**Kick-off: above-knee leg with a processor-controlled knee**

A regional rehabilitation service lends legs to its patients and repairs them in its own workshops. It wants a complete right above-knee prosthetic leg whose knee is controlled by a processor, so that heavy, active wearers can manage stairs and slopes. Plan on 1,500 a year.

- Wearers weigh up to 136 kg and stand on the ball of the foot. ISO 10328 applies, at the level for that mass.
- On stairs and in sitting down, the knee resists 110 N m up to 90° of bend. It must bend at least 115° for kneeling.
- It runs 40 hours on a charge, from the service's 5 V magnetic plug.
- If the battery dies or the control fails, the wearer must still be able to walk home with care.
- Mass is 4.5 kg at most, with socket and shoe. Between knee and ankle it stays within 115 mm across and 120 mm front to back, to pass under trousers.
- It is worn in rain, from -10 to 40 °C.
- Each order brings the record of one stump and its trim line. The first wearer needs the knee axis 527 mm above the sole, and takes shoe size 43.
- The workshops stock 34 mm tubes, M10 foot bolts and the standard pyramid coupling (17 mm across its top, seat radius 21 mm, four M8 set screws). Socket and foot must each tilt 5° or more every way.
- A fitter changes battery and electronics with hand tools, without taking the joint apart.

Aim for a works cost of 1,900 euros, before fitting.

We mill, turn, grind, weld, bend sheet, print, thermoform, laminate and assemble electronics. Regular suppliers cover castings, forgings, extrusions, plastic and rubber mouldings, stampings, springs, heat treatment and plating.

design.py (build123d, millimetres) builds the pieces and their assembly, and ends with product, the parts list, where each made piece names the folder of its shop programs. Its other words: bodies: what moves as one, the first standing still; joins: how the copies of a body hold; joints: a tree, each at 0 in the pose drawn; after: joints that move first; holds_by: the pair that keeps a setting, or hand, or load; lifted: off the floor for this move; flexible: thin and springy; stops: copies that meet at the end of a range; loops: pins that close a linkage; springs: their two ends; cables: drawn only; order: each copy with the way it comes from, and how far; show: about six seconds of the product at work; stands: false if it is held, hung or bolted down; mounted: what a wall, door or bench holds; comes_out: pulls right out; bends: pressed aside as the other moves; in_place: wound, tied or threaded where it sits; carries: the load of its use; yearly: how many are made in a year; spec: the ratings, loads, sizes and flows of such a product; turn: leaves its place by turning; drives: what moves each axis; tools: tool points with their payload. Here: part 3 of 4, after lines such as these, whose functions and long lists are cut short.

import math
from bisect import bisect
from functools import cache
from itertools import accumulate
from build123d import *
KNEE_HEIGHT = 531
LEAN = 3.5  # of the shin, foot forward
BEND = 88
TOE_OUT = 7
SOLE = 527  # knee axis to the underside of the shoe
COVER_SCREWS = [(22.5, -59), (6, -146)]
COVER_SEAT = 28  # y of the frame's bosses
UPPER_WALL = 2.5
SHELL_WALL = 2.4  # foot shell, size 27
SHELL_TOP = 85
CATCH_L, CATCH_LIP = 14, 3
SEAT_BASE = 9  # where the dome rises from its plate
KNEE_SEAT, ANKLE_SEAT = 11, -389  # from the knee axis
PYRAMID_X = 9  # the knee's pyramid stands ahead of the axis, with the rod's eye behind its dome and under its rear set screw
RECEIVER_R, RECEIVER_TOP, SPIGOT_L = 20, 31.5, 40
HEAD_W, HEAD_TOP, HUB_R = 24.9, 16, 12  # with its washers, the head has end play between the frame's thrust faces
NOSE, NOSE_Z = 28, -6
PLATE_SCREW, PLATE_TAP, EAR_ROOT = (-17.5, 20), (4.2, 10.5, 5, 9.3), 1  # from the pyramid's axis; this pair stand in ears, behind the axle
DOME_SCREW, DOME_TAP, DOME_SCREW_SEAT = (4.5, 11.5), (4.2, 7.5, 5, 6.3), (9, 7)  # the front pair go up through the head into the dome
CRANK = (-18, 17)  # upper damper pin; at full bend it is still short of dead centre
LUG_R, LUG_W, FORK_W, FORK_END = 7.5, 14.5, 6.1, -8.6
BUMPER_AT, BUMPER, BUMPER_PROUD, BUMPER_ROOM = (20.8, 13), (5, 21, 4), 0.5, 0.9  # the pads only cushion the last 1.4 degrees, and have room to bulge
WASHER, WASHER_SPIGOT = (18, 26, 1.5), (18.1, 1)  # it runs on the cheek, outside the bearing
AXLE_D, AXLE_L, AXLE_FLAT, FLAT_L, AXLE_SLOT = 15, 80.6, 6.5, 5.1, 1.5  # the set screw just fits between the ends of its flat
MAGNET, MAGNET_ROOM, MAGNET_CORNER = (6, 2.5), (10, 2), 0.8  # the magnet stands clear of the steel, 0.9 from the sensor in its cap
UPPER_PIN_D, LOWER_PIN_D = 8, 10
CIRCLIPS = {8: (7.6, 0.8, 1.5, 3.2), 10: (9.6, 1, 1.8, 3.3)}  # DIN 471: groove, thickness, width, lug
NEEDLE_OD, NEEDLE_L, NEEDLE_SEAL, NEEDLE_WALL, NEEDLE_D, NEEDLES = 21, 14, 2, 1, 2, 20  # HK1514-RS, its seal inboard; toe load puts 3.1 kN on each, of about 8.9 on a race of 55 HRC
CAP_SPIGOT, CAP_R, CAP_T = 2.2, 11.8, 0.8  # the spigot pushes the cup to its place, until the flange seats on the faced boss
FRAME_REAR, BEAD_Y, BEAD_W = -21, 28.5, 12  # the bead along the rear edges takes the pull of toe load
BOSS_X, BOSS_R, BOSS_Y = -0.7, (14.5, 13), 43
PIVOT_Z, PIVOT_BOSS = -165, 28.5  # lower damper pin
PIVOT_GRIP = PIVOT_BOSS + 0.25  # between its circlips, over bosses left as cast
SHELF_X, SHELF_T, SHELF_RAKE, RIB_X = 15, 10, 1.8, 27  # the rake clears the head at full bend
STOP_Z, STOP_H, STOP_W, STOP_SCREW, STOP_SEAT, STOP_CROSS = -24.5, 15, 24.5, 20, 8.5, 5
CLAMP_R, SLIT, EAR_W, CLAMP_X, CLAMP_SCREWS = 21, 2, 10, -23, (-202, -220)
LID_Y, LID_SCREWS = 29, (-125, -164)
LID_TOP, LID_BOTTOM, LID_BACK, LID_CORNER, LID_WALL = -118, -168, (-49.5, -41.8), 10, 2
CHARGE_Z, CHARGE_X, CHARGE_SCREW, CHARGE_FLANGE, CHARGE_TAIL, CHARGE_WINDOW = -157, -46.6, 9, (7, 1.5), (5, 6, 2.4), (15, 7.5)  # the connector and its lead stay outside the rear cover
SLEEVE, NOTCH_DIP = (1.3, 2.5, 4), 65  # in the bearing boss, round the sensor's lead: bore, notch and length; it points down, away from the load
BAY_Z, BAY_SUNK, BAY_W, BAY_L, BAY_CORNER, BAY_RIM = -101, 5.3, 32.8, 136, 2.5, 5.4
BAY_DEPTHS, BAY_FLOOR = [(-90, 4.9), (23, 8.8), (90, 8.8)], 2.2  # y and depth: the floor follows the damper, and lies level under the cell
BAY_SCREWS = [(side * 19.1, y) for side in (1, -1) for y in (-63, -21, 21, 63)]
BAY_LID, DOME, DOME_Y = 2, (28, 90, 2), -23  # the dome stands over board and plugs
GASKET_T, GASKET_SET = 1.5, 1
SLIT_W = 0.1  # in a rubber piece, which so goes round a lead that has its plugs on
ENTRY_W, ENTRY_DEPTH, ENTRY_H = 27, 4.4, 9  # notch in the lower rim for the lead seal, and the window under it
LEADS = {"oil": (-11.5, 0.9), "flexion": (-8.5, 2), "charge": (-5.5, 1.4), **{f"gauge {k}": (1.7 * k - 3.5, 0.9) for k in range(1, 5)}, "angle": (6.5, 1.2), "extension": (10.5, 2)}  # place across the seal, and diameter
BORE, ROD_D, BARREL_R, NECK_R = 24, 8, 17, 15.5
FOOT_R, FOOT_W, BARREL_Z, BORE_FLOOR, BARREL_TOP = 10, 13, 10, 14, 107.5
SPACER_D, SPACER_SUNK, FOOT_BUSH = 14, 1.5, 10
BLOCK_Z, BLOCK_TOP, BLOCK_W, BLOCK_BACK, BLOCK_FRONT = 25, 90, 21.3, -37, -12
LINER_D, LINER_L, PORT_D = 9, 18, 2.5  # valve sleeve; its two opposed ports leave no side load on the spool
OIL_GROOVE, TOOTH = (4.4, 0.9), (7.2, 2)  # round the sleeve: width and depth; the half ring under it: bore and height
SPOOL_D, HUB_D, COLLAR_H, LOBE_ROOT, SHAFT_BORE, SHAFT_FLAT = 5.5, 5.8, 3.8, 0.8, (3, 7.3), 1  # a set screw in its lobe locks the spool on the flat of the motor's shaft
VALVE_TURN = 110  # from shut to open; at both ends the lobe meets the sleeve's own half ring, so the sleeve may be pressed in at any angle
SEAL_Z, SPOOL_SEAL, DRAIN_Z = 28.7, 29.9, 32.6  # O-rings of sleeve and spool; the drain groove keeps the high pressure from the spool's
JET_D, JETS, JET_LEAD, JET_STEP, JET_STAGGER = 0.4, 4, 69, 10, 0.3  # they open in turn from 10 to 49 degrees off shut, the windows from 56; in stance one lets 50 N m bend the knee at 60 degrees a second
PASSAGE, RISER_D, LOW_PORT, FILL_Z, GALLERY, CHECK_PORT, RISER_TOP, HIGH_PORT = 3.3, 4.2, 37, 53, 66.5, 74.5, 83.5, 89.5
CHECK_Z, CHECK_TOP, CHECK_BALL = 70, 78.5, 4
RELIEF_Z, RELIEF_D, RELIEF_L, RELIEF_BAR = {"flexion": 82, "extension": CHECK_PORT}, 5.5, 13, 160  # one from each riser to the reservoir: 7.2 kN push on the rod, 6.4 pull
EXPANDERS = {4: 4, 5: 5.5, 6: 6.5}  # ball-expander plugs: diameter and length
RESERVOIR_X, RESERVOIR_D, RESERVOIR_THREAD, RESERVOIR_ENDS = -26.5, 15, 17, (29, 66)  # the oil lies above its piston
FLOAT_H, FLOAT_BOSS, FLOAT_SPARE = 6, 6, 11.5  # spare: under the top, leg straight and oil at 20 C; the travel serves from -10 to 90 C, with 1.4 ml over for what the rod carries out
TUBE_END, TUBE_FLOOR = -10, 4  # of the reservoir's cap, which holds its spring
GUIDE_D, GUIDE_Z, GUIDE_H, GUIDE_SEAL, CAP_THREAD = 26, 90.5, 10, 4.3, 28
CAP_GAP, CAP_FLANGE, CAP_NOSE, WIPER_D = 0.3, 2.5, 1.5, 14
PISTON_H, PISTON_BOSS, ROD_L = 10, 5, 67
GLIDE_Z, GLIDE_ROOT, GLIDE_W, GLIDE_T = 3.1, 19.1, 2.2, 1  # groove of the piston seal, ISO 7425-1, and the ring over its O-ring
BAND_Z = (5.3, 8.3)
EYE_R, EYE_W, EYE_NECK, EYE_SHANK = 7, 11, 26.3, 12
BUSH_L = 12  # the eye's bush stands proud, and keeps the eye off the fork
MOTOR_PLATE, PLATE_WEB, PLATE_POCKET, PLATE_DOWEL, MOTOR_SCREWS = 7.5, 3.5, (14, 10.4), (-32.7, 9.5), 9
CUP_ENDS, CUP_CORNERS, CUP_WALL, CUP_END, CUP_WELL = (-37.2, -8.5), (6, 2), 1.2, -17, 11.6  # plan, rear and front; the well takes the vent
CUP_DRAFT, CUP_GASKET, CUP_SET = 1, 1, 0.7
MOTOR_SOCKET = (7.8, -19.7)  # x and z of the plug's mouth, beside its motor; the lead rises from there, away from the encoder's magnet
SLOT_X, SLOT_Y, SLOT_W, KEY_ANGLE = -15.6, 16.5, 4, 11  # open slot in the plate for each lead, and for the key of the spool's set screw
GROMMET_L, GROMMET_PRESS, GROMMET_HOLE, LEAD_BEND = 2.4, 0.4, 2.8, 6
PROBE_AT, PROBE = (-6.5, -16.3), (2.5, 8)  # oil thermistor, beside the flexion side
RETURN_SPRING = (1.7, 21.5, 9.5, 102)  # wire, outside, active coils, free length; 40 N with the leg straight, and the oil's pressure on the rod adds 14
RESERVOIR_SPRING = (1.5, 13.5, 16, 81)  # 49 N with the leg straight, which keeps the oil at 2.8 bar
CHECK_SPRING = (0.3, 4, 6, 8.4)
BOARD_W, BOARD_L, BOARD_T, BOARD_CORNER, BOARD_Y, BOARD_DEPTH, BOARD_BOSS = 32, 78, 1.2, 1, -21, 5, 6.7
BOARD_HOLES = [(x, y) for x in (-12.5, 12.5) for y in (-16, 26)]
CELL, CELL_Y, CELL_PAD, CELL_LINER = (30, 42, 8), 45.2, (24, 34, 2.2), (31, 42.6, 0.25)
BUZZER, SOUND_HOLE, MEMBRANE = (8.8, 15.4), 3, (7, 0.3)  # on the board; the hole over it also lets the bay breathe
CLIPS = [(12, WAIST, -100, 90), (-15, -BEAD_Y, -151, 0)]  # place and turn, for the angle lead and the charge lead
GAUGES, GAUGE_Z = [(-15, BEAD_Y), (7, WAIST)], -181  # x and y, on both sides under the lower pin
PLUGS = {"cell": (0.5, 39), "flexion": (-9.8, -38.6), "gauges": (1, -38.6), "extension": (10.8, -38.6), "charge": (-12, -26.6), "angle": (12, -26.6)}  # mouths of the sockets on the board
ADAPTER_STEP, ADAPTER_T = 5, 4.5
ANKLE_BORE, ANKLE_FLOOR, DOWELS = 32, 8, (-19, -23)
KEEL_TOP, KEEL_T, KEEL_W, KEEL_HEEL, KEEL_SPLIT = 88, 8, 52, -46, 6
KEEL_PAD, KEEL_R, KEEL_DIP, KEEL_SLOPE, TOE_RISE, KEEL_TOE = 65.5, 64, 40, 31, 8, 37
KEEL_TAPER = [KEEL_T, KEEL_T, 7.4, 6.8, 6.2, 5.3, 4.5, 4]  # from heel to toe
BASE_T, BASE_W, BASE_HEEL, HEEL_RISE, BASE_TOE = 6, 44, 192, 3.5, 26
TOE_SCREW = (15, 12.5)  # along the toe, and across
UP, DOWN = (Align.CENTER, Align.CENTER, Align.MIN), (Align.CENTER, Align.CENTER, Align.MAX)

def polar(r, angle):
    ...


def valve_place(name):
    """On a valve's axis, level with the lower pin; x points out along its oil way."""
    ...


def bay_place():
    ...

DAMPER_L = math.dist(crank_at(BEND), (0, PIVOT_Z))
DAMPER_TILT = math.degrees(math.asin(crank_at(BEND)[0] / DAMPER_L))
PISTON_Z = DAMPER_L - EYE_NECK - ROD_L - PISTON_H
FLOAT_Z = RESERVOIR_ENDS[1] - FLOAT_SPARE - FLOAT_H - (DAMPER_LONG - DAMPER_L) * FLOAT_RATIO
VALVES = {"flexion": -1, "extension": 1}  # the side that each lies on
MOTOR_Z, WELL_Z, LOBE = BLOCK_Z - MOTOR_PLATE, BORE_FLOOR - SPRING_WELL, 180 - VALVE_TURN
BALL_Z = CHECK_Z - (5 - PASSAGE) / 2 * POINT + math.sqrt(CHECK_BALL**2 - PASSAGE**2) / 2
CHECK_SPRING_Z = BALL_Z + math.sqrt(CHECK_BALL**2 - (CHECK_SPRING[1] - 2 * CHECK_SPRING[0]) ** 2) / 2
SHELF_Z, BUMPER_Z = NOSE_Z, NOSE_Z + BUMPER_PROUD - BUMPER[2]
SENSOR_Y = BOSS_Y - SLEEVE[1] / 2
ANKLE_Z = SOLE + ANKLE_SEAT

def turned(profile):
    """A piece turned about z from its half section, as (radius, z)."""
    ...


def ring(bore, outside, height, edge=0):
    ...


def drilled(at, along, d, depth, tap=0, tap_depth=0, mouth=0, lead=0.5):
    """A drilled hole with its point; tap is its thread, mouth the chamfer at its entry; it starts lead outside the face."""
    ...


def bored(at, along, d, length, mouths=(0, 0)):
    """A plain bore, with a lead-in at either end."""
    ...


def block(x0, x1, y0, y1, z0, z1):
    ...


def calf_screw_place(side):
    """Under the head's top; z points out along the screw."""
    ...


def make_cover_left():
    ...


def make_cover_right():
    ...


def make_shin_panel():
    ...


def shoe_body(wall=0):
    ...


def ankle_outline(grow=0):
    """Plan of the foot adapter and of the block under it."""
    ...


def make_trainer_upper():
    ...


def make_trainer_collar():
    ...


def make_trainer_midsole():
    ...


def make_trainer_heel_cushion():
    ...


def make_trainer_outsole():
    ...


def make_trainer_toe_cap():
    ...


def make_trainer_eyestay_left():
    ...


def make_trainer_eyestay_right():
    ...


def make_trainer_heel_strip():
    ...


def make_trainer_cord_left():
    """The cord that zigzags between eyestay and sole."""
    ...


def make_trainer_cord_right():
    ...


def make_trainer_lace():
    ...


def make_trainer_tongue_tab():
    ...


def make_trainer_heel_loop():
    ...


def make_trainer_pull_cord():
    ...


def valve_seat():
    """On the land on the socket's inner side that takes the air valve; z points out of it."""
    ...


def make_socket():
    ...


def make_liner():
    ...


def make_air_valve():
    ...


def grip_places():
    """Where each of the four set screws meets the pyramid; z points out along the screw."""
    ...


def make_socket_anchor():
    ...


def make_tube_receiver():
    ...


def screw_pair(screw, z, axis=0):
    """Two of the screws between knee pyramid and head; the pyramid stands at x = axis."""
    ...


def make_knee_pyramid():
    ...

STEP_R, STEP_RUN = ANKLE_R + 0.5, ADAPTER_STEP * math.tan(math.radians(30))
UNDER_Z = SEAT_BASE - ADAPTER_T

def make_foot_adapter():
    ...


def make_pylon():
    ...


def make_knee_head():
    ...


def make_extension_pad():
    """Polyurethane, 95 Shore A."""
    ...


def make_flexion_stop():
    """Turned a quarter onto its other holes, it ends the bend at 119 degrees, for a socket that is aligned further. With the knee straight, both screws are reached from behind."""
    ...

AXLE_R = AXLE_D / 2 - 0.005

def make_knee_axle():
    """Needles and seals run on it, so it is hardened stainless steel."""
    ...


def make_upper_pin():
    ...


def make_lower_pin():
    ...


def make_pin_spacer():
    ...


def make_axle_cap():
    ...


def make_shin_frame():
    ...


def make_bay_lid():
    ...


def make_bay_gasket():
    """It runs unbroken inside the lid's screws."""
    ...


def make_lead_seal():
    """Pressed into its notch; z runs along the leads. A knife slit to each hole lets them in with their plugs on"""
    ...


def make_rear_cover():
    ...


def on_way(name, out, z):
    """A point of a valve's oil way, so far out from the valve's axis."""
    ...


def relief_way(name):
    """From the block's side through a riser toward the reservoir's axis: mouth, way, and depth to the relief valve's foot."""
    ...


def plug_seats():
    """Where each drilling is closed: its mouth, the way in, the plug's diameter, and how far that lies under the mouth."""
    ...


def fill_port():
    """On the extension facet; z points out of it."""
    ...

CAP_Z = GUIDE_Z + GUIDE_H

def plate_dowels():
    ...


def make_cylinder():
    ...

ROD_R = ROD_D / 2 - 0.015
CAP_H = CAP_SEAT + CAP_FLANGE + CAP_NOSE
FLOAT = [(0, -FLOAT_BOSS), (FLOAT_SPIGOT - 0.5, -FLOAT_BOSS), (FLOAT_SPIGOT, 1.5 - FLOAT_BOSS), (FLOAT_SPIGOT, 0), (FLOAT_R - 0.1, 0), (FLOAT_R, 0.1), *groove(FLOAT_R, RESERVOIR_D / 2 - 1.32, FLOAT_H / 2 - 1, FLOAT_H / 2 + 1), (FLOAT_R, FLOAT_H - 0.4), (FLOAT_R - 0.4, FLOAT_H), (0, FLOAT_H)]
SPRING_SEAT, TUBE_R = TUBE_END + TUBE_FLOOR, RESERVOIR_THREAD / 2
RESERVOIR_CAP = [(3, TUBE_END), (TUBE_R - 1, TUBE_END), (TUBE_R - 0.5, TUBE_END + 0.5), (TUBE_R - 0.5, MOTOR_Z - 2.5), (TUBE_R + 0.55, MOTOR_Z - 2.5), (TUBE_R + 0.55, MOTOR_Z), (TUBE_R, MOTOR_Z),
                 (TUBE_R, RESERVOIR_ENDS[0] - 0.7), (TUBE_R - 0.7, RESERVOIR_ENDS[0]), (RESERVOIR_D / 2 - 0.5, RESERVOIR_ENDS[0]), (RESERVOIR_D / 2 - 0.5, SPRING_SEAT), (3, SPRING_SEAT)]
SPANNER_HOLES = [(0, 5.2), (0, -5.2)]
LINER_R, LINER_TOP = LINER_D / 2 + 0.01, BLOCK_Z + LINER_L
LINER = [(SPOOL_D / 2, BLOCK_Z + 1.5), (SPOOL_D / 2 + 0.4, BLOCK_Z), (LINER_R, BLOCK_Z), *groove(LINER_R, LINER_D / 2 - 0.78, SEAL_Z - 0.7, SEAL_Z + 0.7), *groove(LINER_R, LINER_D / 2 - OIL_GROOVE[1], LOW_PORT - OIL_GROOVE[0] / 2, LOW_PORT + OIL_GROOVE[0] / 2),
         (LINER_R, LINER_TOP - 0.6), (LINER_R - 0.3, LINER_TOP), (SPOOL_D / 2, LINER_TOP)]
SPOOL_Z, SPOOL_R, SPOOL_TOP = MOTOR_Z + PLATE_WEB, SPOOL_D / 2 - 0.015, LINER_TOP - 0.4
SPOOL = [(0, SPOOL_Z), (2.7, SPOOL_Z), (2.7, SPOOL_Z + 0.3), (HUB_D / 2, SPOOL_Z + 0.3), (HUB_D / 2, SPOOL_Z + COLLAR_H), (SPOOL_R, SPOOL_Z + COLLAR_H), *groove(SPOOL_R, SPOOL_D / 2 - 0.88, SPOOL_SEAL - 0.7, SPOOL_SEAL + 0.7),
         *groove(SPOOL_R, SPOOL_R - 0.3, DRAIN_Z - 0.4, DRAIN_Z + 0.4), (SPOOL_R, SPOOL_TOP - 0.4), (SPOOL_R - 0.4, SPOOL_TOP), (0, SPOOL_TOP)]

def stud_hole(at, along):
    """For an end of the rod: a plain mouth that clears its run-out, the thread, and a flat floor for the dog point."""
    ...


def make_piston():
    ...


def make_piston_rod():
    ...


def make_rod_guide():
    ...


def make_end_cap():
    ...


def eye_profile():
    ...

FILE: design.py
def make_rod_eye():
    with BuildPart() as eye:
        with BuildSketch(Plane.XZ):
            add(eye_profile())
        extrude(amount=EYE_W / 2, both=True)
        add(bored((0, -EYE_W / 2, 0), (0, 1, 0), UPPER_PIN_D + 2, EYE_W, (0.4, 0.4)), mode=Mode.SUBTRACT)
        add(stud_hole((0, 0, -EYE_NECK), (0, 0, 1)), mode=Mode.SUBTRACT)
    return eye.part


def make_reservoir_piston():
    with BuildPart() as piston:
        add(turned(FLOAT))
        add(drilled((0, 0, -FLOAT_BOSS), (0, 0, 1), 2.5, 6, 3, 4.5), mode=Mode.SUBTRACT)  # M3; a rod through the vent's thread gauges the level at a service, and holds the piston there while oil goes in
    return piston.part


def make_reservoir_cap():
    """It holds the reservoir's spring, clamps the motor plate and carries the motor cup."""
    with BuildPart() as cap:
        add(turned(RESERVOIR_CAP))
        add([drilled((x, y, TUBE_END), (0, 0, 1), 2, 2.5) for x, y in SPANNER_HOLES], mode=Mode.SUBTRACT)
    return cap.part


def make_valve_sleeve():
    """The groove round it brings the oil to both ports, which lie along x, in line with the ends of the half ring."""
    with BuildPart() as sleeve:
        add(turned(LINER))
        with BuildSketch(Plane.XY.offset(BLOCK_Z)):
            Circle(LINER_R)
            Circle(TOOTH[0] / 2, mode=Mode.SUBTRACT)
            Rectangle(2 * LINER_D, LINER_D, align=(Align.CENTER, Align.MIN), mode=Mode.SUBTRACT)
        extrude(amount=-TOOTH[1])
        add(bored((-LINER_D, 0, LOW_PORT), (1, 0, 0), PORT_D, 2 * LINER_D), mode=Mode.SUBTRACT)
    return sleeve.part


def spool_screw_place():
    """On the flat of the motor's shaft; z points out through the middle of the lobe."""
    return Rot(0, 0, LOBE / 2) * Pos(SHAFT_FLAT, 0, SPOOL_Z + 0.15 + COLLAR_H / 2) * Rot(0, 90, 0)


def spool_holes():
    """Windows, jets and drain, drilled toward the axis: angle, height and diameter. The jets lie before one window and the other by turns."""
    jets = [(180 * k + JET_STEP * k - JET_LEAD, LOW_PORT + JET_STAGGER * (-1) ** (k // 2), JET_D) for k in range(JETS)]
    return [*jets, (0, LOW_PORT, PORT_D), (180, LOW_PORT, PORT_D), (90, DRAIN_Z, 0.7)]


def collar_outline():
    with BuildSketch() as plan:
        Polygon((0, 0), polar(LINER_D, 0), polar(LINER_D, LOBE), align=None)
        Circle(LINER_D / 2, mode=Mode.INTERSECT)
        Circle(HUB_D / 2)
        fillet(plan.vertices().sort_by_distance((0, 0))[:2], LOBE_ROOT)
    return plan.sketch


def make_valve_spool():
    collar = collar_outline()
    with BuildPart() as spool:
        add(turned(SPOOL))
        with BuildSketch(Plane.XY.offset(SPOOL_Z + COLLAR_H)):
            add(collar)
        extrude(amount=0.3 - COLLAR_H)
        add([drilled((0, 0, SPOOL_Z), (0, 0, 1), *SHAFT_BORE, mouth=0.3), drilled((0, 0, SPOOL_TOP), (0, 0, -1), PASSAGE, SPOOL_TOP - DRAIN_Z + 0.5)], mode=Mode.SUBTRACT)
        add([bored((*polar(0.5, angle), z), (*polar(1, angle), 0), d, SPOOL_D) for angle, z, d in spool_holes()], mode=Mode.SUBTRACT)
        add(bored((0, 0, 0), (0, 0, 1), 2, LINER_D / 2).moved(spool_screw_place()), mode=Mode.SUBTRACT)  # M2
    return spool.part


def cup_outline(less=0):
    """It reaches forward on both sides of the barrel."""
    with BuildSketch() as plan:
        with Locations((CUP_ENDS[0] + less, 0)):
            Rectangle(CUP_ENDS[1] - CUP_ENDS[0] - 2 * less, 2 * (BLOCK_W - less), align=(Align.MIN, Align.CENTER))
        Circle(NECK_R + 0.3 + less, mode=Mode.SUBTRACT)
        for end, corner in zip((0, -1), CUP_CORNERS):
            fillet(plan.vertices().group_by(Axis.X)[end], corner - less)
    return plan.sketch


def valve_centres():
    return [tuple(on_way(name, 0, 0))[:2] for name in VALVES]


def motor_screw_places():
    return [(x + way * MOTOR_SCREWS / 2, y) for x, y in valve_centres() for way in (-1, 1)]


def lead_slots(start):
    return [Pos(start / 2, side * SLOT_Y) * SlotCenterToCenter(-start, SLOT_W) for side in VALVES.values()]


def make_motor_plate():
    through, over_web = lead_slots(SLOT_X), lead_slots(valve_centres()[0][0])
    with BuildPart() as plate:
        with BuildSketch():
            add(cup_outline())
            add(through, mode=Mode.SUBTRACT)
            with Locations((RESERVOIR_X, 0)):
                Circle(TUBE_R + 0.05, mode=Mode.SUBTRACT)
            with Locations(*valve_centres()):
                Circle(4.03 / 2, mode=Mode.SUBTRACT)  # pilots for the motors' bosses
            with Locations(*plate_dowels()):
                Circle(2.03 / 2, mode=Mode.SUBTRACT)
        extrude(amount=MOTOR_PLATE)
        with BuildSketch(Plane.XY.offset(PLATE_WEB)):  # room for the spools' collars
            with Locations(*valve_centres()):
                SlotOverall(*PLATE_POCKET)
            SlotCenterPoint((valve_centres()[0][0], 0), valve_centres()[0], 8)
            add(over_web)
        extrude(amount=MOTOR_PLATE, mode=Mode.SUBTRACT)
        with Locations(*[(x, y, PLATE_WEB) for x, y in motor_screw_places()]):
            CounterBoreHole(0.9, 1.65, 1.8, depth=PLATE_WEB)
    return plate.part


CUP_RIM = MOTOR_Z - CUP_SET


def cup_body(wall=0):
    """The motor cup's outside, or its room; the well for the vent stands up from the floor."""
    plan, rise = cup_outline(wall), TUBE_END - CUP_WALL - CUP_END
    with BuildPart() as cup:
        with BuildSketch(Plane.XY.offset(CUP_RIM)):
            add(plan)
        extrude(amount=CUP_RIM - CUP_END - wall, dir=(0, 0, -1), taper=CUP_DRAFT)
        with Locations((RESERVOIR_X, 0, CUP_END + wall)):
            Cone(CUP_WELL / 2 + wall + 0.1, CUP_WELL / 2 + wall, rise, align=UP, mode=Mode.SUBTRACT)
    return cup.part


def make_grommet():
    """It goes round the lead by its slit, which the plate's slot then presses shut; z runs along the lead."""
    with BuildPart() as grommet:
        with BuildSketch():
            with Locations((0, -GROMMET_HOLE)):
                Rectangle(SLOT_W + 2 * GROMMET_PRESS, MOTOR_PLATE + GROMMET_PRESS, align=(Align.CENTER, Align.MIN))
                Rectangle(GROMMET_PRESS, GROMMET_HOLE, align=(Align.CENTER, Align.MIN), mode=Mode.SUBTRACT)
            Circle(LEADS["flexion"][1] / 2, mode=Mode.SUBTRACT)
        extrude(amount=GROMMET_L)
    return grommet.part


def vent_hole():
    return bored((RESERVOIR_X, 0, TUBE_END), (0, 0, -1), 6.2, CUP_WALL)


def make_motor_cup():
    with BuildPart() as cup:
        add(cup_body())
        add([cup_body(CUP_WALL), vent_hole()], mode=Mode.SUBTRACT)
    return cup.part


def make_cup_gasket():
    with BuildPart() as gasket:
        with BuildSketch():
            add(cup_outline())
            add(cup_outline(CUP_WALL + 0.3), mode=Mode.SUBTRACT)
        extrude(amount=CUP_GASKET)
    return gasket.part


RETURN_L, RESERVOIR_L, CHECK_L = PISTON_Z - WELL_Z, FLOAT_Z - SPRING_SEAT, CHECK_TOP - CHECK_SPRING_Z


def coil(sizes, length):
    return ring(sizes[1] - 2 * sizes[0], sizes[1], length)


def make_return_spring():
    return coil(RETURN_SPRING, RETURN_L)


def make_reservoir_spring():
    return coil(RESERVOIR_SPRING, RESERVOIR_L)


def make_check_spring():
    return coil(CHECK_SPRING, CHECK_L)


# ---------------------------------------------------------------- foot below the ankle block's top


def make_ankle_block():
    """About the centre of the ankle's seat."""
    bottom, step = KEEL_TOP - ANKLE_Z, UNDER_Z - ADAPTER_STEP - 0.1
    with BuildPart() as ankle:
        add(turned([(0, bottom), (35, bottom), (35, step), (STEP_R + STEP_RUN + 0.06, step), (STEP_R, UNDER_Z), (0, UNDER_Z)]))
        with BuildSketch(Plane.XY.offset(bottom)):
            add(ankle_outline(-0.2))
        extrude(amount=70, mode=Mode.INTERSECT)
        add([bored((0, 0, UNDER_Z), (0, 0, -1), ANKLE_BORE, UNDER_Z - bottom - ANKLE_FLOOR, (0.5, 0)), bored((0, 0, bottom), (0, 0, 1), 11, 20)], mode=Mode.SUBTRACT)
        add([bored((DOWELS[0], 0, UNDER_Z), (0, 0, -1), 3, 5.5), drilled((DOWELS[0], 0, UNDER_Z), (0, 0, -1), 2.9, 7)], mode=Mode.SUBTRACT)
        add([bored((DOWELS[1], 0, bottom), (0, 0, 1), 4, 6), drilled((DOWELS[1], 0, bottom), (0, 0, 1), 3.9, 7.5)], mode=Mode.SUBTRACT)
    return ankle.part


def leaf_stations(start, heading, legs):
    """Places along a leaf's middle line: each leg is a length, or a radius and a turn."""
    out = [(Vector(start), heading)]
    for leg in legs:
        at, heading = out[-1]
        if isinstance(leg, tuple):
            r, way = leg[0], math.copysign(90, leg[1])
            out += [(at + polar(r, heading + way) - polar(r, heading + way + leg[1] * f), heading + leg[1] * f) for f in (0.5, 1)]
        else:
            out += [(at + polar(leg, heading), heading)]
    return out


def leaf(stations, legs, thick, width):
    """thick is given at each station; a leaf is thinned from its left face."""
    with BuildPart() as spring:
        with BuildSketch(Plane.XZ):
            with BuildLine():
                faces = [[at + polar(side * t - thick[0] / 2, heading + 90) for (at, heading), t in zip(stations, thick)] for side in (1, 0)]
                for points in faces:
                    k = 0
                    for leg in legs:
                        k += 2 if isinstance(leg, tuple) else 1
                        ThreePointArc(*points[k - 2:k + 1]) if isinstance(leg, tuple) else Line(*points[k - 1:k + 1])
                Line(faces[0][0], faces[1][0])
                Line(faces[0][-1], faces[1][-1])
            make_face()
        extrude(amount=width / 2, both=True)
    return spring.part


def on_leaf(station, along=0, up=0):
    """A place on a leaf: x runs along it and z stands on it."""
    at, heading = station
    return Pos(at.X, 0, at.Y) * Rot(0, -heading, 0) * Pos(along, 0, up)


KEEL_LEGS = [KEEL_PAD, (KEEL_R + KEEL_T / 2, -KEEL_DIP), KEEL_SLOPE, (KEEL_R + KEEL_T / 2, KEEL_DIP + TOE_RISE), KEEL_TOE]
KEEL_LINE = leaf_stations((KEEL_HEEL, KEEL_TOP - KEEL_T / 2), 0, KEEL_LEGS)
BASE_LEGS = [BASE_TOE, (KEEL_R + KEEL_T + BASE_T / 2, -TOE_RISE - HEEL_RISE), BASE_HEEL]
BASE_LINE = leaf_stations(KEEL_LINE[-2][0] + polar(BASE_TOE, TOE_RISE) + polar((KEEL_T + BASE_T) / 2, TOE_RISE - 90), 180 + TOE_RISE, BASE_LEGS)
TOE_PLACES = [on_leaf(KEEL_LINE[-2], TOE_SCREW[0], -KEEL_T / 2 - BASE_T) * Pos(0, side * TOE_SCREW[1], 0) for side in (1, -1)]
KEEL_CORNERS, BASE_CORNERS, SPLIT_AT = (10, 12), (6, 18), 14


def end_edges(piece, station, width):
    """The two edges of a leaf's end that run through its thickness."""
    return piece.edges().filter_by(lambda e: abs(abs(e.center().Y) - width / 2) < 0.01).sort_by(lambda e: math.dist((e.center().X, e.center().Z), tuple(station[0])[:2]))[:2]


def make_keel_spring():
    with BuildPart() as keel:
        add(leaf(KEEL_LINE, KEEL_LEGS, KEEL_TAPER, KEEL_W))
        fillet(end_edges(keel, KEEL_LINE[0], KEEL_W), KEEL_CORNERS[0])
        fillet(end_edges(keel, KEEL_LINE[-1], KEEL_W), KEEL_CORNERS[1])
        with BuildSketch(Plane(on_leaf(KEEL_LINE[3], SPLIT_AT, -10))):  # split toe
            with Locations((75, 0)):
                SlotOverall(150, KEEL_SPLIT)
        extrude(amount=100, mode=Mode.SUBTRACT)
        add([bored((0, 0, KEEL_TOP), (0, 0, -1), 10.5, KEEL_T), bored((DOWELS[1], 0, KEEL_TOP), (0, 0, -1), 4.1, KEEL_T)], mode=Mode.SUBTRACT)
        with Locations(*TOE_PLACES):
            Cylinder(2.5, 20, align=UP, mode=Mode.SUBTRACT)  # M5
    return keel.part


def make_base_spring():
    with BuildPart() as base:
        add(leaf(BASE_LINE, BASE_LEGS, [BASE_T] * len(BASE_LINE), BASE_W))
        fillet(end_edges(base, BASE_LINE[0], BASE_W), BASE_CORNERS[0])
        fillet(end_edges(base, BASE_LINE[-1], BASE_W), BASE_CORNERS[1])
        add([bored((0, 0, 0), (0, 0, 1), 5.5, BASE_T, (2.85, 0)).moved(place) for place in TOE_PLACES], mode=Mode.SUBTRACT)
        add(bored((0, 0, 0), (0, 0, 1), 21, KEEL_TOP), mode=Mode.SUBTRACT)  # way in for the foot bolt
    return base.part


def make_heel_wedge():
    seat = [on_leaf(BASE_LINE[-1], -along, -BASE_T / 2).position for along in (16, 54)]
    top = KEEL_TOP - KEEL_T
    with BuildPart() as wedge:
        with BuildSketch(Plane.XZ) as side:
            Polygon((KEEL_HEEL + 1, top), (seat[0].X, seat[0].Z), (seat[1].X, seat[1].Z), (-11.5, top), align=None)
            fillet(side.vertices(), 3)
        extrude(amount=BASE_W / 2, both=True)
    return wedge.part


def spring_catch(top, width, corner):
    """A kerb round the end of a leaf, with a lip over it; top lies on the leaf's upper face at that end."""
    with BuildPart() as catch:
        for grow, low, high, mode in ((SHELL_WALL, -20, SHELL_WALL, Mode.ADD), (0, -21, 0, Mode.SUBTRACT), (-CATCH_LIP, -1, 5, Mode.SUBTRACT)):
            with BuildSketch(Plane.XY.offset(low)):
                with Locations((grow, 0)):
                    RectangleRounded(60, width + 2 * grow, corner + grow, align=(Align.MAX, Align.CENTER))
            extrude(amount=high - low, mode=mode)
        split(bisect_by=Plane.YZ.offset(-CATCH_L))
    return catch.part.moved(top)


@cache
def shell_room():
    """The last: it leaves a catch for the base spring's heel, and one for the keel's toe."""
    with BuildPart() as room:
        add(shoe_body(UPPER_WALL + SHELL_WALL))
        add(spring_catch(on_leaf(BASE_LINE[-1], 0, -BASE_T / 2) * Rot(180, 0, 0), BASE_W, BASE_CORNERS[1]), mode=Mode.SUBTRACT)
        add(spring_catch(on_leaf(KEEL_LINE[-1], 0, KEEL_TAPER[-1] - KEEL_T / 2), KEEL_W, KEEL_CORNERS[1]), mode=Mode.SUBTRACT)
    return room.part


@cache
def make_foot_shell():
    with BuildPart() as shell:
        add(shoe_body(UPPER_WALL))
        add([shell_room(), block(-100, 210, -60, 60, SHELL_TOP, 200)], mode=Mode.SUBTRACT)
    return shell.part

# ---------------------------------------------------------------- electrics


def make_control_board():
    with BuildPart() as board:
        with BuildSketch():
            RectangleRounded(BOARD_W, BOARD_L, BOARD_CORNER)
            with Locations(*BOARD_HOLES):
                Circle(1.1, mode=Mode.SUBTRACT)
        extrude(amount=BOARD_T)
    return board.part


def make_cell_pad():
    with BuildPart() as tape:
        with BuildSketch():
            RectangleRounded(*CELL_PAD[:2], 2)
        extrude(amount=CELL_PAD[2])
    return tape.part


def make_cell_liner():
    with BuildPart() as liner:
        with BuildSketch():
            RectangleRounded(*CELL_LINER[:2], 1)
        extrude(amount=CELL_LINER[2])
    return liner.part


def make_bay_vent():
    with BuildPart() as vent:
        Cylinder(MEMBRANE[0] / 2, MEMBRANE[1], align=DOWN)
    return vent.part


def make_cell():
    with BuildPart() as cell:
        Box(*CELL, align=UP)
        fillet(cell.edges().filter_by(Axis.Y), 2)
    return cell.part


def make_angle_sensor():
    with BuildPart() as sensor:
        Cylinder(6.2, 1, align=DOWN)
        with Locations((0, 0, -1)):
            Box(3, 3, 0.8, align=DOWN)
    return sensor.part


def make_lead_sleeve():
    with BuildPart() as sleeve:
        add(ring(SLEEVE[0], SLEEVE[1] + 0.2, SLEEVE[2]))
        add(block(0, SLEEVE[1], -SLIT_W / 2, SLIT_W / 2, 0, SLEEVE[2]), mode=Mode.SUBTRACT)
    return sleeve.part


def make_cable_clip():
    with BuildPart() as clip:
        Box(8, 6.4, 4.6, align=UP)
        with Locations((0, 0, 1.5)):
            Box(8, 4.4, 2.1, align=UP, mode=Mode.SUBTRACT)
            Box(8, 0.8, 4, align=UP, mode=Mode.SUBTRACT)
    return clip.part


def make_strain_gauge():
    with BuildPart() as gauge:
        Box(6, 10, 0.4, align=UP)
        with Locations((0, 3.5, 0)):
            Box(5, 2.5, 1.6, align=UP)  # sealed terminals
    return gauge.part


def make_charging_socket():
    """Its two contacts lie in the face; a magnet holds the plug on, one way round only. The lead is potted into the block on its back."""
    with BuildPart() as socket:
        add(turned([(0, 0), (6, 0), (6, 3.2), (5.7, 3.5), (3.5, 3.5), (3.2, 2.7), (0, 2.7)]))
        with BuildSketch():
            SlotCenterToCenter(2 * CHARGE_SCREW, CHARGE_FLANGE[0], rotation=90)
            with GridLocations(0, 2 * CHARGE_SCREW, 1, 2):
                Circle(1.2, mode=Mode.SUBTRACT)
        extrude(amount=CHARGE_FLANGE[1])
        with GridLocations(2.8, 0, 2, 1):
            Cylinder(0.8, 2.9, align=UP)
        with Locations((-CHARGE_TAIL[0] / 2, 0, 0)):
            Box(*CHARGE_TAIL, align=DOWN)
    return socket.part


def make_oil_thermistor():
    return dowel(*PROBE)


def make_valve_motor():
    """N20 gear motor with encoder: front face on z = 0, shaft toward +z."""
    with BuildPart() as motor:
        Box(12, 10, 1.5, align=DOWN)
        with Locations((0, 0, -8)):
            Box(12, 10, 1, align=DOWN)
        with Locations((4.9, -3.9, -0.5), (-4.9, 3.9, -0.5)):
            Cylinder(1, 8, align=DOWN)  # posts
        with Locations((-1.8, -1.8, -8.2)):
            Cylinder(2.9, 3.2, align=UP)  # a middle gear
        Cylinder(2, 0.8, align=UP)
        Cylinder(1.53, 4, mode=Mode.SUBTRACT)
        with GridLocations(MOTOR_SCREWS, 0, 2, 1):
            Cylinder(0.8, 4, mode=Mode.SUBTRACT)
        with BuildSketch(Plane.XY.offset(-9)):
            Circle(6)
            Rectangle(13, 10, mode=Mode.INTERSECT)
        extrude(amount=-15)
        with Locations((-4, 0, -24), (4, 0, -24)):
            Box(0.4, 1.8, 3, align=DOWN)  # terminals
        with Locations((0, 0, -26)):
            Box(12, 10, 1, align=DOWN)  # encoder board
            Cylinder(0.5, 4, align=DOWN)
        with Locations((MOTOR_SOCKET[0], 0, -26)):
            Box(3.6, 8, 1, align=DOWN)
            Box(2.9, 8, 4.3, align=UP)  # JST SH socket, six ways
            Box(2.8, 7, MOTOR_SOCKET[1] + 26, align=UP)  # its plug
        with Locations((0, 0, -32)):
            Cylinder(3.8, 3, align=UP)  # encoder magnet
    return motor.part


def make_valve_motor_shaft():
    with BuildPart() as shaft:
        add(turned([(0, -4.5), (3.6, -4.5), (3.6, -1.7), (1.5, -1.7), (1.5, 10), (0, 10)]))
        with Locations((SHAFT_FLAT + 1.5, 0, 1)):
            Box(3, 3, 10, align=UP, mode=Mode.SUBTRACT)
    return shaft.part


# ---------------------------------------------------------------- standard parts


def screw(d, length, head, key, top):
    """A screw on z = 0 with its shank down: head is the head's half section, key the hexagon in its top."""
    tip = min(0.12 * d, 0.6)
    with BuildPart() as piece:
        add(turned([(0, -length), (d / 2 - tip, -length), (d / 2, tip - length), *head, (0, top)]))
        with BuildSketch(Plane.XY.offset(top)):
            RegularPolygon(key / 2, 6, major_radius=False)
        extrude(amount=-0.39 * d, mode=Mode.SUBTRACT)
    return piece.part


KEYS = {1.6: 1.5, 2: 1.5, 3: 2.5, 4: 3, 5: 4, 6: 5, 8: 6, 10: 8}


def cap_screw(d, length):
    r = {1.6: 1.5, 2: 1.9, 3: 2.75, 5: 4.25, 10: 8}[d]
    return screw(d, length, [(d / 2, 0), (r, 0), (r, 0.9 * d), (r - 0.08 * d, d)], KEYS[d], d)


def button_screw(d, length):
    return screw(d, length, [(d / 2, 0), (0.95 * d, 0), (0.95 * d, 0.08 * d), (0.86 * d, 0.22 * d), (0.64 * d, 0.43 * d), (0.4 * d, 0.55 * d)], 0.6 * d, 0.55 * d)


def sunk_screw(d, length):
    return screw(d, length, [(d / 2, -0.62 * d), (1.12 * d, 0)], 0.6 * d, 0)


def tapping_screw(profile, recess):
    with BuildPart() as piece:
        add(turned(profile))
        with BuildSketch(Plane.XY.offset(profile[-1][1])):  # cross recess
            Rectangle(recess, recess / 5)
            Rectangle(recess / 5, recess)
        extrude(amount=-1, mode=Mode.SUBTRACT)
    return piece.part


def make_calf_screw():
    return tapping_screw([(0, -13), (0.3, -13), (1.45, -10.7), (1.45, -1.3), (2.75, 0), (0, 0)], 3)


def make_charging_screw():
    return tapping_screw([(0, -6.5), (0.2, -6.5), (1.1, -4.75), (1.1, 0), (2.1, 0), (2.1, 1.05), (1.4, 1.8), (0, 1.8)], 2.2)


def set_screw(d, length):
    return screw(d, length, [(d / 2, 0)], d / 2, 0)


def o_ring(bore, cord):
    with BuildPart() as seal:
        Torus((bore + cord) / 2, cord / 2)
    return seal.part


def circlip(d):
    root, thick, wide, lug = CIRCLIPS[d]
    with BuildPart() as clip:
        with BuildSketch():
            with Locations((0.2 * wide, 0)):
                Circle(root / 2 + 0.8 * wide)
            Rectangle(root / 2 + lug, 0.82 * d, align=(Align.MAX, Align.CENTER))
            Circle(root / 2 + lug, mode=Mode.INTERSECT)
            Circle(root / 2, mode=Mode.SUBTRACT)
            Rectangle(d, 0.23 * d, align=(Align.MAX, Align.CENTER), mode=Mode.SUBTRACT)
            with Locations(*[polar(root / 2 + 0.6 * lug, 180 + way * 22) for way in (1, -1)]):
                Circle(0.07 * d, mode=Mode.SUBTRACT)
        extrude(amount=thick)
    return clip.part


def make_needle_cup():
    with BuildPart() as cup:
        Cylinder(NEEDLE_OD / 2, NEEDLE_L)
        fillet(cup.edges().filter_by(GeomType.CIRCLE), 0.8 * NEEDLE_WALL)  # drawn and rolled over
        Cylinder(NEEDLE_OD / 2 - NEEDLE_WALL, NEEDLE_L - 2 * NEEDLE_WALL, mode=Mode.SUBTRACT)
        Cylinder(AXLE_D / 2 + 0.2 * NEEDLE_D, NEEDLE_L, mode=Mode.SUBTRACT)  # the lips keep the cage in
    return Pos(0, 0, NEEDLE_L / 2) * cup.part


def make_needle_cage():
    middle, room = (AXLE_D + NEEDLE_D) / 2, NEEDLE_L - NEEDLE_SEAL - 2 * NEEDLE_WALL
    with BuildPart() as needles:
        Cylinder(middle + 0.25 * NEEDLE_D, room - 0.2)
        Cylinder(middle - 0.2 * NEEDLE_D, room, mode=Mode.SUBTRACT)
        with PolarLocations(middle, NEEDLES):
            Cylinder(NEEDLE_D / 2 - 0.01, room - 0.4 * NEEDLE_D - 0.6)
    return Pos(0, 0, (NEEDLE_L + NEEDLE_SEAL) / 2) * needles.part


def make_needle_seal():
    """Inside the cup's lip; its own lip, as it stands free, points away from the needles."""
    r, lip = NEEDLE_OD / 2 - NEEDLE_WALL, AXLE_R - 0.25
    return turned([(r, 0), (r, NEEDLE_SEAL), (lip + 0.8, NEEDLE_SEAL), (lip, 0.8), (lip, 0.4), (lip + 0.5, 0.2), (lip + 1.1, 1.3), (r - 0.8, 1.3), (r - 0.8, 0)])


def make_rod_seal():
    """U-cup 8 x 14 x 4, heel on z = 0, with its lips as they stand free."""
    return turned([(5.5, 2.2), (4.9, 4), (4.35, 4), (3.75, 3.3), (4.15, 1.6), (4.1, 0), (6.9, 0), (6.85, 1.6), (7.25, 3.3), (6.65, 4), (6.1, 4)])


def make_wiper():
    return turned([(5, 0), (WIPER_D / 2, 0), (WIPER_D / 2, 3.5), (5.6, 3.5), (4.6, 5), (ROD_R, 5), (4.4, 3)])


def make_piston_seal():
    return ring(BORE - 2 * GLIDE_T, BORE, GLIDE_W - 0.2, 0.15)


def expander(d):
    """A ball-expander plug as set: its foot on z = 0."""
    with BuildPart() as plug:
        add(turned([(0, 0), (d / 2 - 0.15, 0), (d / 2, 0.15), (d / 2, EXPANDERS[d]), (0.36 * d, EXPANDERS[d]), (0.36 * d, 0.6 * d), (0, 0.6 * d)]))
        with Locations((0, 0, EXPANDERS[d] - 0.42 * d)):
            Sphere(0.38 * d)
    return plug.part


def make_relief_valve():
    """The oil comes in at its top, through a screen."""
    r = RELIEF_D / 2
    return turned([(0, 1), (1.2, 1), (1.2, 0), (r - 0.3, 0), (r, 0.3), (r, RELIEF_L), (1.8, RELIEF_L), (1.8, RELIEF_L - 0.5), (0, RELIEF_L - 0.5)])


def make_fill_seal():
    return ring(4.1, 7, 1)


def make_reservoir_vent():
    """Air passes up its middle, through a membrane in the head."""
    with BuildPart() as vent:
        add(screw(6, 6, [(3, 0), (5, 0), (5, 3.2), (4.4, 3.8)], 4, 3.8))
        Cylinder(1.25, 14, mode=Mode.SUBTRACT)
    return vent.part


def make_check_ball():
    with BuildPart() as ball:
        Sphere(CHECK_BALL / 2)
    return ball.part


def dowel(d, length):
    return turned([(0, 0), (0.4 * d, 0), (d / 2, 0.1 * d), (d / 2, length - 0.1 * d), (0.4 * d, length), (0, length)])


def wrapped_bush(d, length):
    return ring(d + 0.03, d + 2, length, 0.3)


def make_eye_bush():
    return wrapped_bush(UPPER_PIN_D, BUSH_L)


def make_foot_bush():
    return wrapped_bush(LOWER_PIN_D, FOOT_BUSH)


def make_thrust_washer():
    return ring(*WASHER)


def make_guide_band():
    with BuildPart() as band:
        add(ring(BORE - 2.4, BORE - 0.03, BAND_Z[1] - BAND_Z[0] - 0.1))
        Box(BORE, 1.5, 10, align=(Align.MIN, Align.CENTER, Align.CENTER), mode=Mode.SUBTRACT)
    return band.part


def make_axle_magnet():
    return ring(0, *MAGNET, 0.2)


def make_foot_washer():
    return ring(10.5, 20, 2)


# ---------------------------------------------------------------- where everything goes

SHIN = Pos(0, 0, KNEE_HEIGHT) * Rot(0, -LEAN, 0)
THIGH = SHIN * Rot(0, -BEND, 0)
FOOT = SHIN * Rot(0, 0, -TOE_OUT) * Pos(0, 0, -SOLE)
DAMPER = SHIN * Pos(0, 0, PIVOT_Z) * Rot(0, DAMPER_TILT, 0)
KNEE_BALL, ANKLE_BALL = THIGH * Pos(PYRAMID_X, 0, KNEE_SEAT), FOOT * Pos(0, 0, ANKLE_Z)
UPPER_PIN, LOWER_PIN = THIGH * Pos(CRANK[0], 0, CRANK[1]), SHIN * Pos(0, 0, PIVOT_Z)
LEFT, RIGHT, FORWARD, REARWARD, FLIP = Rot(-90, 0, 0), Rot(90, 0, 0), Rot(0, 90, 0), Rot(0, -90, 0), Rot(180, 0, 0)  # the way a piece's z points
SIDES = (LEFT, RIGHT)
VALVE_PLACES = [DAMPER * valve_place(name) for name in VALVES]
SPOOL_PLACES = [DAMPER * Pos(x, y) * Rot(0, 0, math.copysign(KEY_ANGLE, y) - LOBE / 2) for x, y in valve_centres()]
SLEEVE_PLACES = [place * Rot(0, 0, -closed) for place, closed in zip(SPOOL_PLACES, (VALVE_TURN, 0))]  # flexion shut, extension open
MOTOR_PLACES = [DAMPER * Pos(x, y, MOTOR_Z) for x, y in valve_centres()]
RESERVOIR, FILL = DAMPER * Pos(RESERVOIR_X, 0, 0), DAMPER * fill_port()
RELIEF_PLACES = [DAMPER * Location(Plane(origin=at + along * depth, z_dir=-along)) for at, along, depth in map(relief_way, VALVES)]
PLUG_PLACES = {d: [DAMPER * Location(Plane(origin=at + along * (sunk + long), z_dir=-along)) for at, along, plug, sunk in plug_seats().values() if plug == d] for d, long in EXPANDERS.items()}
GROMMET_PLACES = [DAMPER * Pos(CUP_ENDS[1] - GROMMET_L, side * SLOT_Y, MOTOR_Z + GROMMET_HOLE) * Location(Plane.YZ) for side in VALVES.values()]
BAY = SHIN * bay_place()
BOARD, CELL_PLACE, BAY_LID_PLACE = BAY * Pos(0, BOARD_Y, -BOARD_DEPTH), BAY * Pos(0, CELL_Y, CELL_LINER[2] - BAY_DEPTHS[-1][1]), BAY * Pos(0, 0, GASKET_SET)
LEAD_SEAL = BAY * Pos(0, -BAY_L / 2, -ENTRY_DEPTH / 2) * RIGHT
GAUGE_PLACES = [SHIN * Location(Plane(origin=(x, side * y, GAUGE_Z), x_dir=(side, 0, 0), z_dir=(0, side, 0))) for side in (-1, 1) for x, y in GAUGES]
CLIP_PLACES = [SHIN * Location(Plane(origin=(x, y, z), x_dir=(1, 0, 0), z_dir=(0, y, 0))) * Rot(0, 0, turn) for x, y, z, turn in CLIPS]
CHARGE_PLACE = SHIN * Pos(CHARGE_X, 0, CHARGE_Z) * REARWARD
STOP_PLACE, NOTCH = SHIN * Pos(RIB_X, 0, STOP_Z), SHIN * Rot(0, NOTCH_DIP, 0)
NEEDLE_Y = BOSS_Y - CAP_SPIGOT - NEEDLE_L

if __name__ == "__main__":
    toe_screw, knee_set_screw, ankle_set_screw = sunk_screw(5, 10), set_screw(8, 12), set_screw(8, 16)
    pyramid_screw, lid_screw, cover_screw, clamp_screw = button_screw(5, 12), button_screw(3, 8), button_screw(3, 6), cap_screw(5, 20)
    board_screw, bay_screw, motor_screw, dome_screw = cap_screw(2, 5), sunk_screw(2, 8), cap_screw(1.6, 3), cap_screw(5, 20)
    assembly = Compound(children=[
        KNEE_BALL * make_socket(),  # Socket-1
        KNEE_BALL * make_liner(),  # Liner-1
        KNEE_BALL * valve_seat() * make_air_valve(),  # Air valve-1
        KNEE_BALL * make_socket_anchor(),  # Socket anchor-1
        *[KNEE_BALL * place * Pos(0, 0, 12) * knee_set_screw for place in grip_places()],  # Knee set screw
        KNEE_BALL * make_knee_pyramid(),  # Knee pyramid-1
        *[KNEE_BALL * Pos(at) * pyramid_screw for at in screw_pair(PLATE_SCREW, SEAT_BASE)],  # Pyramid screw
        *[THIGH * Pos(at) * Rot(180, 0, 0) * dome_screw for at in screw_pair(DOME_SCREW, NOSE_Z + DOME_SCREW_SEAT[1], PYRAMID_X)],  # Dome screw
        THIGH * make_knee_head(),  # Knee head-1
        THIGH * LEFT * make_knee_axle(),  # Knee axle-1
        THIGH * LEFT * Pos(0, 0, AXLE_L / 2 - MAGNET[1]) * make_axle_magnet(),  # Axle magnet-1
        THIGH * FORWARD * Pos(0, 0, AXLE_FLAT + 8) * set_screw(5, 8),  # Axle set screw-1
        *[THIGH * side * Pos(0, 0, HEAD_W) * make_thrust_washer() for side in SIDES],  # Thrust washer
        *[THIGH * side * Pos(0, 0, NEEDLE_Y) * make_needle_cage() for side in SIDES],  # Needle cage
        UPPER_PIN * LEFT * make_upper_pin(),  # Upper pin-1
        *[UPPER_PIN * side * Pos(0, 0, LUG_W + 0.1) * circlip(UPPER_PIN_D) for side in SIDES],  # Upper circlip
        SHIN * make_shin_frame(),  # Shin frame-1
        *[SHIN * side * Pos(0, 0, NEEDLE_Y) * make_needle_cup() for side in SIDES],  # Needle cup
        *[SHIN * side * Pos(0, 0, NEEDLE_Y + NEEDLE_WALL) * make_needle_seal() for side in SIDES],  # Needle seal
        *[NOTCH * side * Pos(0, 0, BOSS_Y) * make_axle_cap() for side in SIDES],  # Axle cap
        SHIN * LEFT * Pos(0, 0, BOSS_Y) * make_angle_sensor(),  # Angle sensor-1
        NOTCH * Pos(NEEDLE_OD / 2, SENSOR_Y, 0) * FORWARD * make_lead_sleeve(),  # Lead sleeve-1
        *[SHIN * Pos(BUMPER_AT[0], side * BUMPER_AT[1], BUMPER_Z) * make_extension_pad() for side in (1, -1)],  # Extension pad
        *[place * make_cable_clip() for place in CLIP_PLACES],  # Cable clip
        STOP_PLACE * make_flexion_stop(),  # Flexion stop-1
        *[STOP_PLACE * Pos(-STOP_SEAT, y, 0) * REARWARD * button_screw(3, 16) for y in (STOP_SCREW, -STOP_SCREW)],  # Stop screw
        LOWER_PIN * LEFT * make_lower_pin(),  # Lower pin-1
        *[DAMPER * side * Pos(0, 0, FOOT_W - SPACER_SUNK) * make_pin_spacer() for side in SIDES],  # Pin spacer
        *[LOWER_PIN * side * Pos(0, 0, PIVOT_GRIP + 0.1) * circlip(LOWER_PIN_D) for side in SIDES],  # Lower circlip
        BOARD * make_control_board(),  # Control board-1
        *[BOARD * Pos(x, y, BOARD_T) * board_screw for x, y in BOARD_HOLES],  # Board screw
        BAY_LID_PLACE * Pos(0, CELL_Y, -CELL_PAD[2]) * make_cell_pad(),  # Cell pad-1
        CELL_PLACE * make_cell(),  # Cell-1
        CELL_PLACE * Pos(0, 0, -CELL_LINER[2]) * make_cell_liner(),  # Cell liner-1
        BAY_LID_PLACE * Pos(BUZZER[0], BOARD_Y + BUZZER[1], DOME[2]) * make_bay_vent(),  # Bay vent-1
        LEAD_SEAL * make_lead_seal(),  # Lead seal-1
        BAY * make_bay_gasket(),  # Bay gasket-1
        BAY_LID_PLACE * make_bay_lid(),  # Bay lid-1
        *[BAY_LID_PLACE * Pos(x, y, BAY_LID) * bay_screw for x, y in BAY_SCREWS],  # Bay screw
        *[place * make_strain_gauge() for place in GAUGE_PLACES],  # Strain gauge
        SHIN * make_rear_cover(),  # Rear cover-1
        *[SHIN * Pos(FRAME_REAR - LID_WALL, y, z) * REARWARD * lid_screw for y in (LID_Y, -LID_Y) for z in LID_SCREWS],  # Rear cover screw
        CHARGE_PLACE * make_charging_socket(),  # Charging socket-1
        *[CHARGE_PLACE * Pos(0, y, CHARGE_FLANGE[1]) * make_charging_screw() for y in (CHARGE_SCREW, -CHARGE_SCREW)],  # Charging screw
        *[SHIN * Pos(CLAMP_X, -EAR_W, z) * RIGHT * clamp_screw for z in CLAMP_SCREWS],  # Clamp screw
        SHIN * make_cover_left(),  # Cover left-1
        SHIN * make_cover_right(),  # Cover right-1
        *[SHIN * Pos(x, 0, z) * side * Pos(0, 0, COVER_SEAT + 2) * cover_screw for side in SIDES for x, z in COVER_SCREWS],  # Cover screw
        *[SHIN * calf_screw_place(side) * make_calf_screw() for side in (1, -1)],  # Calf screw
        SHIN * make_shin_panel(),  # Shin panel-1
        DAMPER * make_cylinder(),  # Cylinder-1
        *[DAMPER * side * Pos(0, 0, FOOT_W - SPACER_SUNK - FOOT_BUSH) * make_foot_bush() for side in SIDES],  # Foot bush
        *[place * expander(4) for place in PLUG_PLACES[4]],  # Port plug
        *[place * expander(5) for place in PLUG_PLACES[5]],  # Riser plug
        *[place * Pos(0, 0, BALL_Z) * make_check_ball() for place in VALVE_PLACES],  # Check ball
        *[place * Pos(0, 0, CHECK_SPRING_Z) * make_check_spring() for place in VALVE_PLACES],  # Check spring
        *[place * expander(6) for place in PLUG_PLACES[6]],  # Check plug
        *[place * make_relief_valve() for place in RELIEF_PLACES],  # Relief valve
        FILL * make_fill_seal(),  # Fill seal-1
        FILL * Pos(0, 0, 1) * button_screw(4, 6),  # Fill screw-1
        DAMPER * Pos(*PROBE_AT, BLOCK_Z) * make_oil_thermistor(),  # Oil thermistor-1
        RESERVOIR * Pos(0, 0, FLOAT_Z) * make_reservoir_piston(),  # Reservoir piston-1
        RESERVOIR * Pos(0, 0, FLOAT_Z + FLOAT_H / 2) * o_ring(12, 1.5),  # Reservoir seal-1
        RESERVOIR * Pos(0, 0, SPRING_SEAT) * make_reservoir_spring(),  # Reservoir spring-1
        RESERVOIR * make_reservoir_cap(),  # Reservoir cap-1
        RESERVOIR * Pos(0, 0, TUBE_END - CUP_WALL) * FLIP * make_reservoir_vent(),  # Reservoir vent-1
        DAMPER * Pos(0, 0, MOTOR_Z) * make_motor_plate(),  # Motor plate-1
        *[DAMPER * Pos(x, y, BLOCK_Z - 2.5) * dowel(2, 6) for x, y in plate_dowels()],  # Plate dowel
        *[place * make_valve_motor() for place in MOTOR_PLACES],  # Valve motor
        *[place * Pos(0, 0, MOTOR_Z) * Rot(0, 0, LOBE / 2) * make_valve_motor_shaft() for place in SPOOL_PLACES],  # Valve motor shaft
        *[DAMPER * Pos(x, y, SPOOL_Z - 1.8) * motor_screw for x, y in motor_screw_places()],  # Motor screw
        DAMPER * Pos(0, 0, MOTOR_Z - CUP_GASKET) * make_cup_gasket(),  # Cup gasket-1
        DAMPER * make_motor_cup(),  # Motor cup-1
        *[place * make_grommet() for place in GROMMET_PLACES],  # Grommet
        *[place * make_valve_sleeve() for place in SLEEVE_PLACES],  # Valve sleeve
        *[place * Pos(0, 0, SEAL_Z) * o_ring(7, 1) for place in VALVE_PLACES],  # Sleeve seal
        *[place * make_valve_spool() for place in SPOOL_PLACES],  # Valve spool
        *[place * Pos(0, 0, SPOOL_SEAL) * o_ring(3.7, 1) for place in SPOOL_PLACES],  # Spool seal
        *[place * spool_screw_place() * Pos(0, 0, 3) * set_screw(2, 3) for place in SPOOL_PLACES],  # Spool screw
        DAMPER * Pos(0, 0, WELL_Z) * make_return_spring(),  # Return spring-1
        DAMPER * Pos(0, 0, PISTON_Z) * make_piston(),  # Piston-1
        DAMPER * Pos(0, 0, PISTON_Z + GLIDE_Z) * o_ring(19, 1.8),  # Piston O-ring-1
        DAMPER * Pos(0, 0, PISTON_Z + GLIDE_Z + 0.1 - GLIDE_W / 2) * make_piston_seal(),  # Piston seal-1
        DAMPER * Pos(0, 0, PISTON_Z + BAND_Z[0] + 0.05) * make_guide_band(),  # Guide band-1
        DAMPER * Pos(0, 0, PISTON_Z + PISTON_H) * make_piston_rod(),  # Piston rod-1
        DAMPER * Pos(0, 0, GUIDE_Z) * make_rod_guide(),  # Rod guide-1
        DAMPER * Pos(0, 0, GUIDE_Z + GUIDE_SEAL) * o_ring(23.5, 1.5),  # Guide seal-1

        DAMPER * Pos(0, 0, CAP_Z) * FLIP * make_rod_seal(),  # Rod seal-1
        DAMPER * Pos(0, 0, CAP_Z) * make_end_cap(),  # End cap-1
        DAMPER * Pos(0, 0, CAP_Z + CAP_H - 3.5) * make_wiper(),  # Wiper-1
        DAMPER * Pos(0, 0, DAMPER_L) * make_rod_eye(),  # Rod eye-1
        DAMPER * Pos(0, -BUSH_L / 2, DAMPER_L) * LEFT * make_eye_bush(),  # Eye bush-1
        ANKLE_BALL * Pos(0, 0, RECEIVER_TOP) * make_pylon(),  # Pylon-1
        ANKLE_BALL * make_tube_receiver(),  # Tube receiver-1
        *[ANKLE_BALL * place * Pos(0, 0, 16) * ankle_set_screw for place in grip_places()],  # Ankle set screw
        ANKLE_BALL * make_foot_adapter(),  # Foot adapter-1
        ANKLE_BALL * make_ankle_block(),  # Ankle block-1
        ANKLE_BALL * Pos(DOWELS[0], 0, UNDER_Z - 5.5) * dowel(3, 8),  # Adapter dowel-1
        FOOT * Pos(DOWELS[1], 0, KEEL_TOP - 6) * dowel(4, 12),  # Keel dowel-1
        FOOT * make_keel_spring(),  # Keel spring-1
        FOOT * Pos(0, 0, KEEL_TOP - KEEL_T - 2) * make_foot_washer(),  # Foot washer-1
        FOOT * Pos(0, 0, KEEL_TOP - KEEL_T - 2) * FLIP * cap_screw(10, 65),  # Foot bolt-1
        FOOT * make_base_spring(),  # Base spring-1
        *[FOOT * place * FLIP * toe_screw for place in TOE_PLACES],  # Toe screw
        FOOT * make_heel_wedge(),  # Heel wedge-1
        FOOT * make_foot_shell(),  # Foot shell-1
        FOOT * make_trainer_upper(),  # Trainer upper-1
        FOOT * make_trainer_collar(),  # Trainer collar-1
        FOOT * make_trainer_midsole(),  # Trainer midsole-1
        FOOT * make_trainer_heel_cushion(),  # Trainer heel cushion-1
        FOOT * make_trainer_outsole(),  # Trainer outsole-1
        FOOT * make_trainer_toe_cap(),  # Trainer toe cap-1
        FOOT * make_trainer_eyestay_left(),  # Trainer eyestay left-1
        FOOT * make_trainer_eyestay_right(),  # Trainer eyestay right-1
        FOOT * make_trainer_heel_strip(),  # Trainer heel strip-1
        FOOT * make_trainer_cord_left(),  # Trainer cord left-1
        FOOT * make_trainer_cord_right(),  # Trainer cord right-1
        FOOT * make_trainer_lace(),  # Trainer lace-1
        FOOT * make_trainer_tongue_tab(),  # Trainer tongue tab-1
        FOOT * make_trainer_heel_loop(),  # Trainer heel loop-1
        FOOT * make_trainer_pull_cord(),  # Trainer pull cord-1
    ])


# ---------------------------------------------------------------- the product


def spot(place, x=0, y=0, z=0):
    return [round(v, 3) for v in (place * Pos(x, y, z)).position]


def way(place, x=0, y=0, z=1):
    return [round(v, 5) for v in ((place * Pos(x, y, z)).position - place.position).normalized()]


def copies(*names):
    """Each name stands for its one copy, or for as many as the number after it."""
    out = []
    for name in names:
        out += [f"{name}-1"] if isinstance(name, str) else [f"{out[-1][:-2]}-{k}" for k in range(2, name + 1)]
    return out


def made(name, material, finish, **more):
    return {name: {"folder": name.lower().replace(" ", "_"), "material": material, "finish": finish, **more}}


def thread(male, d, pitch, z0, z1, x=0, y=0):
    return {"male": male, "d": d, "pitch": pitch, "from": [x, y, z0], "to": [x, y, z1]}


def put(names, place=None, toward=(0, 0, 1), travel=30):
    step = {"put": [names] if isinstance(names, str) else names}
    return {**step, "from": way(place, *toward), "travel": travel} if place else step


def each(name, places, travel=20):
    return [put(f"{name}-{k}", place, travel=travel) for k, place in enumerate(places, 1)]


def lead(d, finish, *points):
    """A cable through points, each a body, a place, a point in it and a direction."""
    return {"d": d, "finish": finish, "through": [[on, spot(place, *at), way(place, *heading)] for on, place, at, heading in points]}


def through_clip(place):
    return [("shin", place, (x, 0, 2.55), AHEAD) for x in (-4, 4)]


def into_plug(name, shift=0):
    x, y = PLUGS[name]
    return "shin", BOARD, (x + shift, y, BOARD_T + 1.5), (0, -math.copysign(1, y), 0)


def into_bay(name, plug=None, shift=0):
    """Up through the lead seal, and to a socket; those of the second row are reached over the first."""
    x, y = PLUGS[plug or name]
    over = [("shin", BOARD, (0.6 * x + 0.4 * LEADS[name][0], PLUGS["gauges"][1] + 2, BOARD_T + 4), (0, 1, 0))] * (y > PLUGS["gauges"][1])
    return [*[("shin", LEAD_SEAL, (LEADS[name][0], 0, z), BELOW) for z in (BAY_RIM, 0)], *over, into_plug(plug or name, shift)]


def round_pin(name, side, out):
    """A lead from the damper arches over the lower pin's spacer, hangs slack before it, and comes out by the window under the lead seal."""
    return [("cylinder", DAMPER, (0, side * (SLOT_Y + 1), MOTOR_Z + out + 1), (1, 0, -0.5)), ("shin", LOWER_PIN, (9 + out, side * SLOT_Y, 0), (0, -0.2 * side, -1)), ("shin", LOWER_PIN, (16.7, LEADS[name][0], -16), AHEAD)]
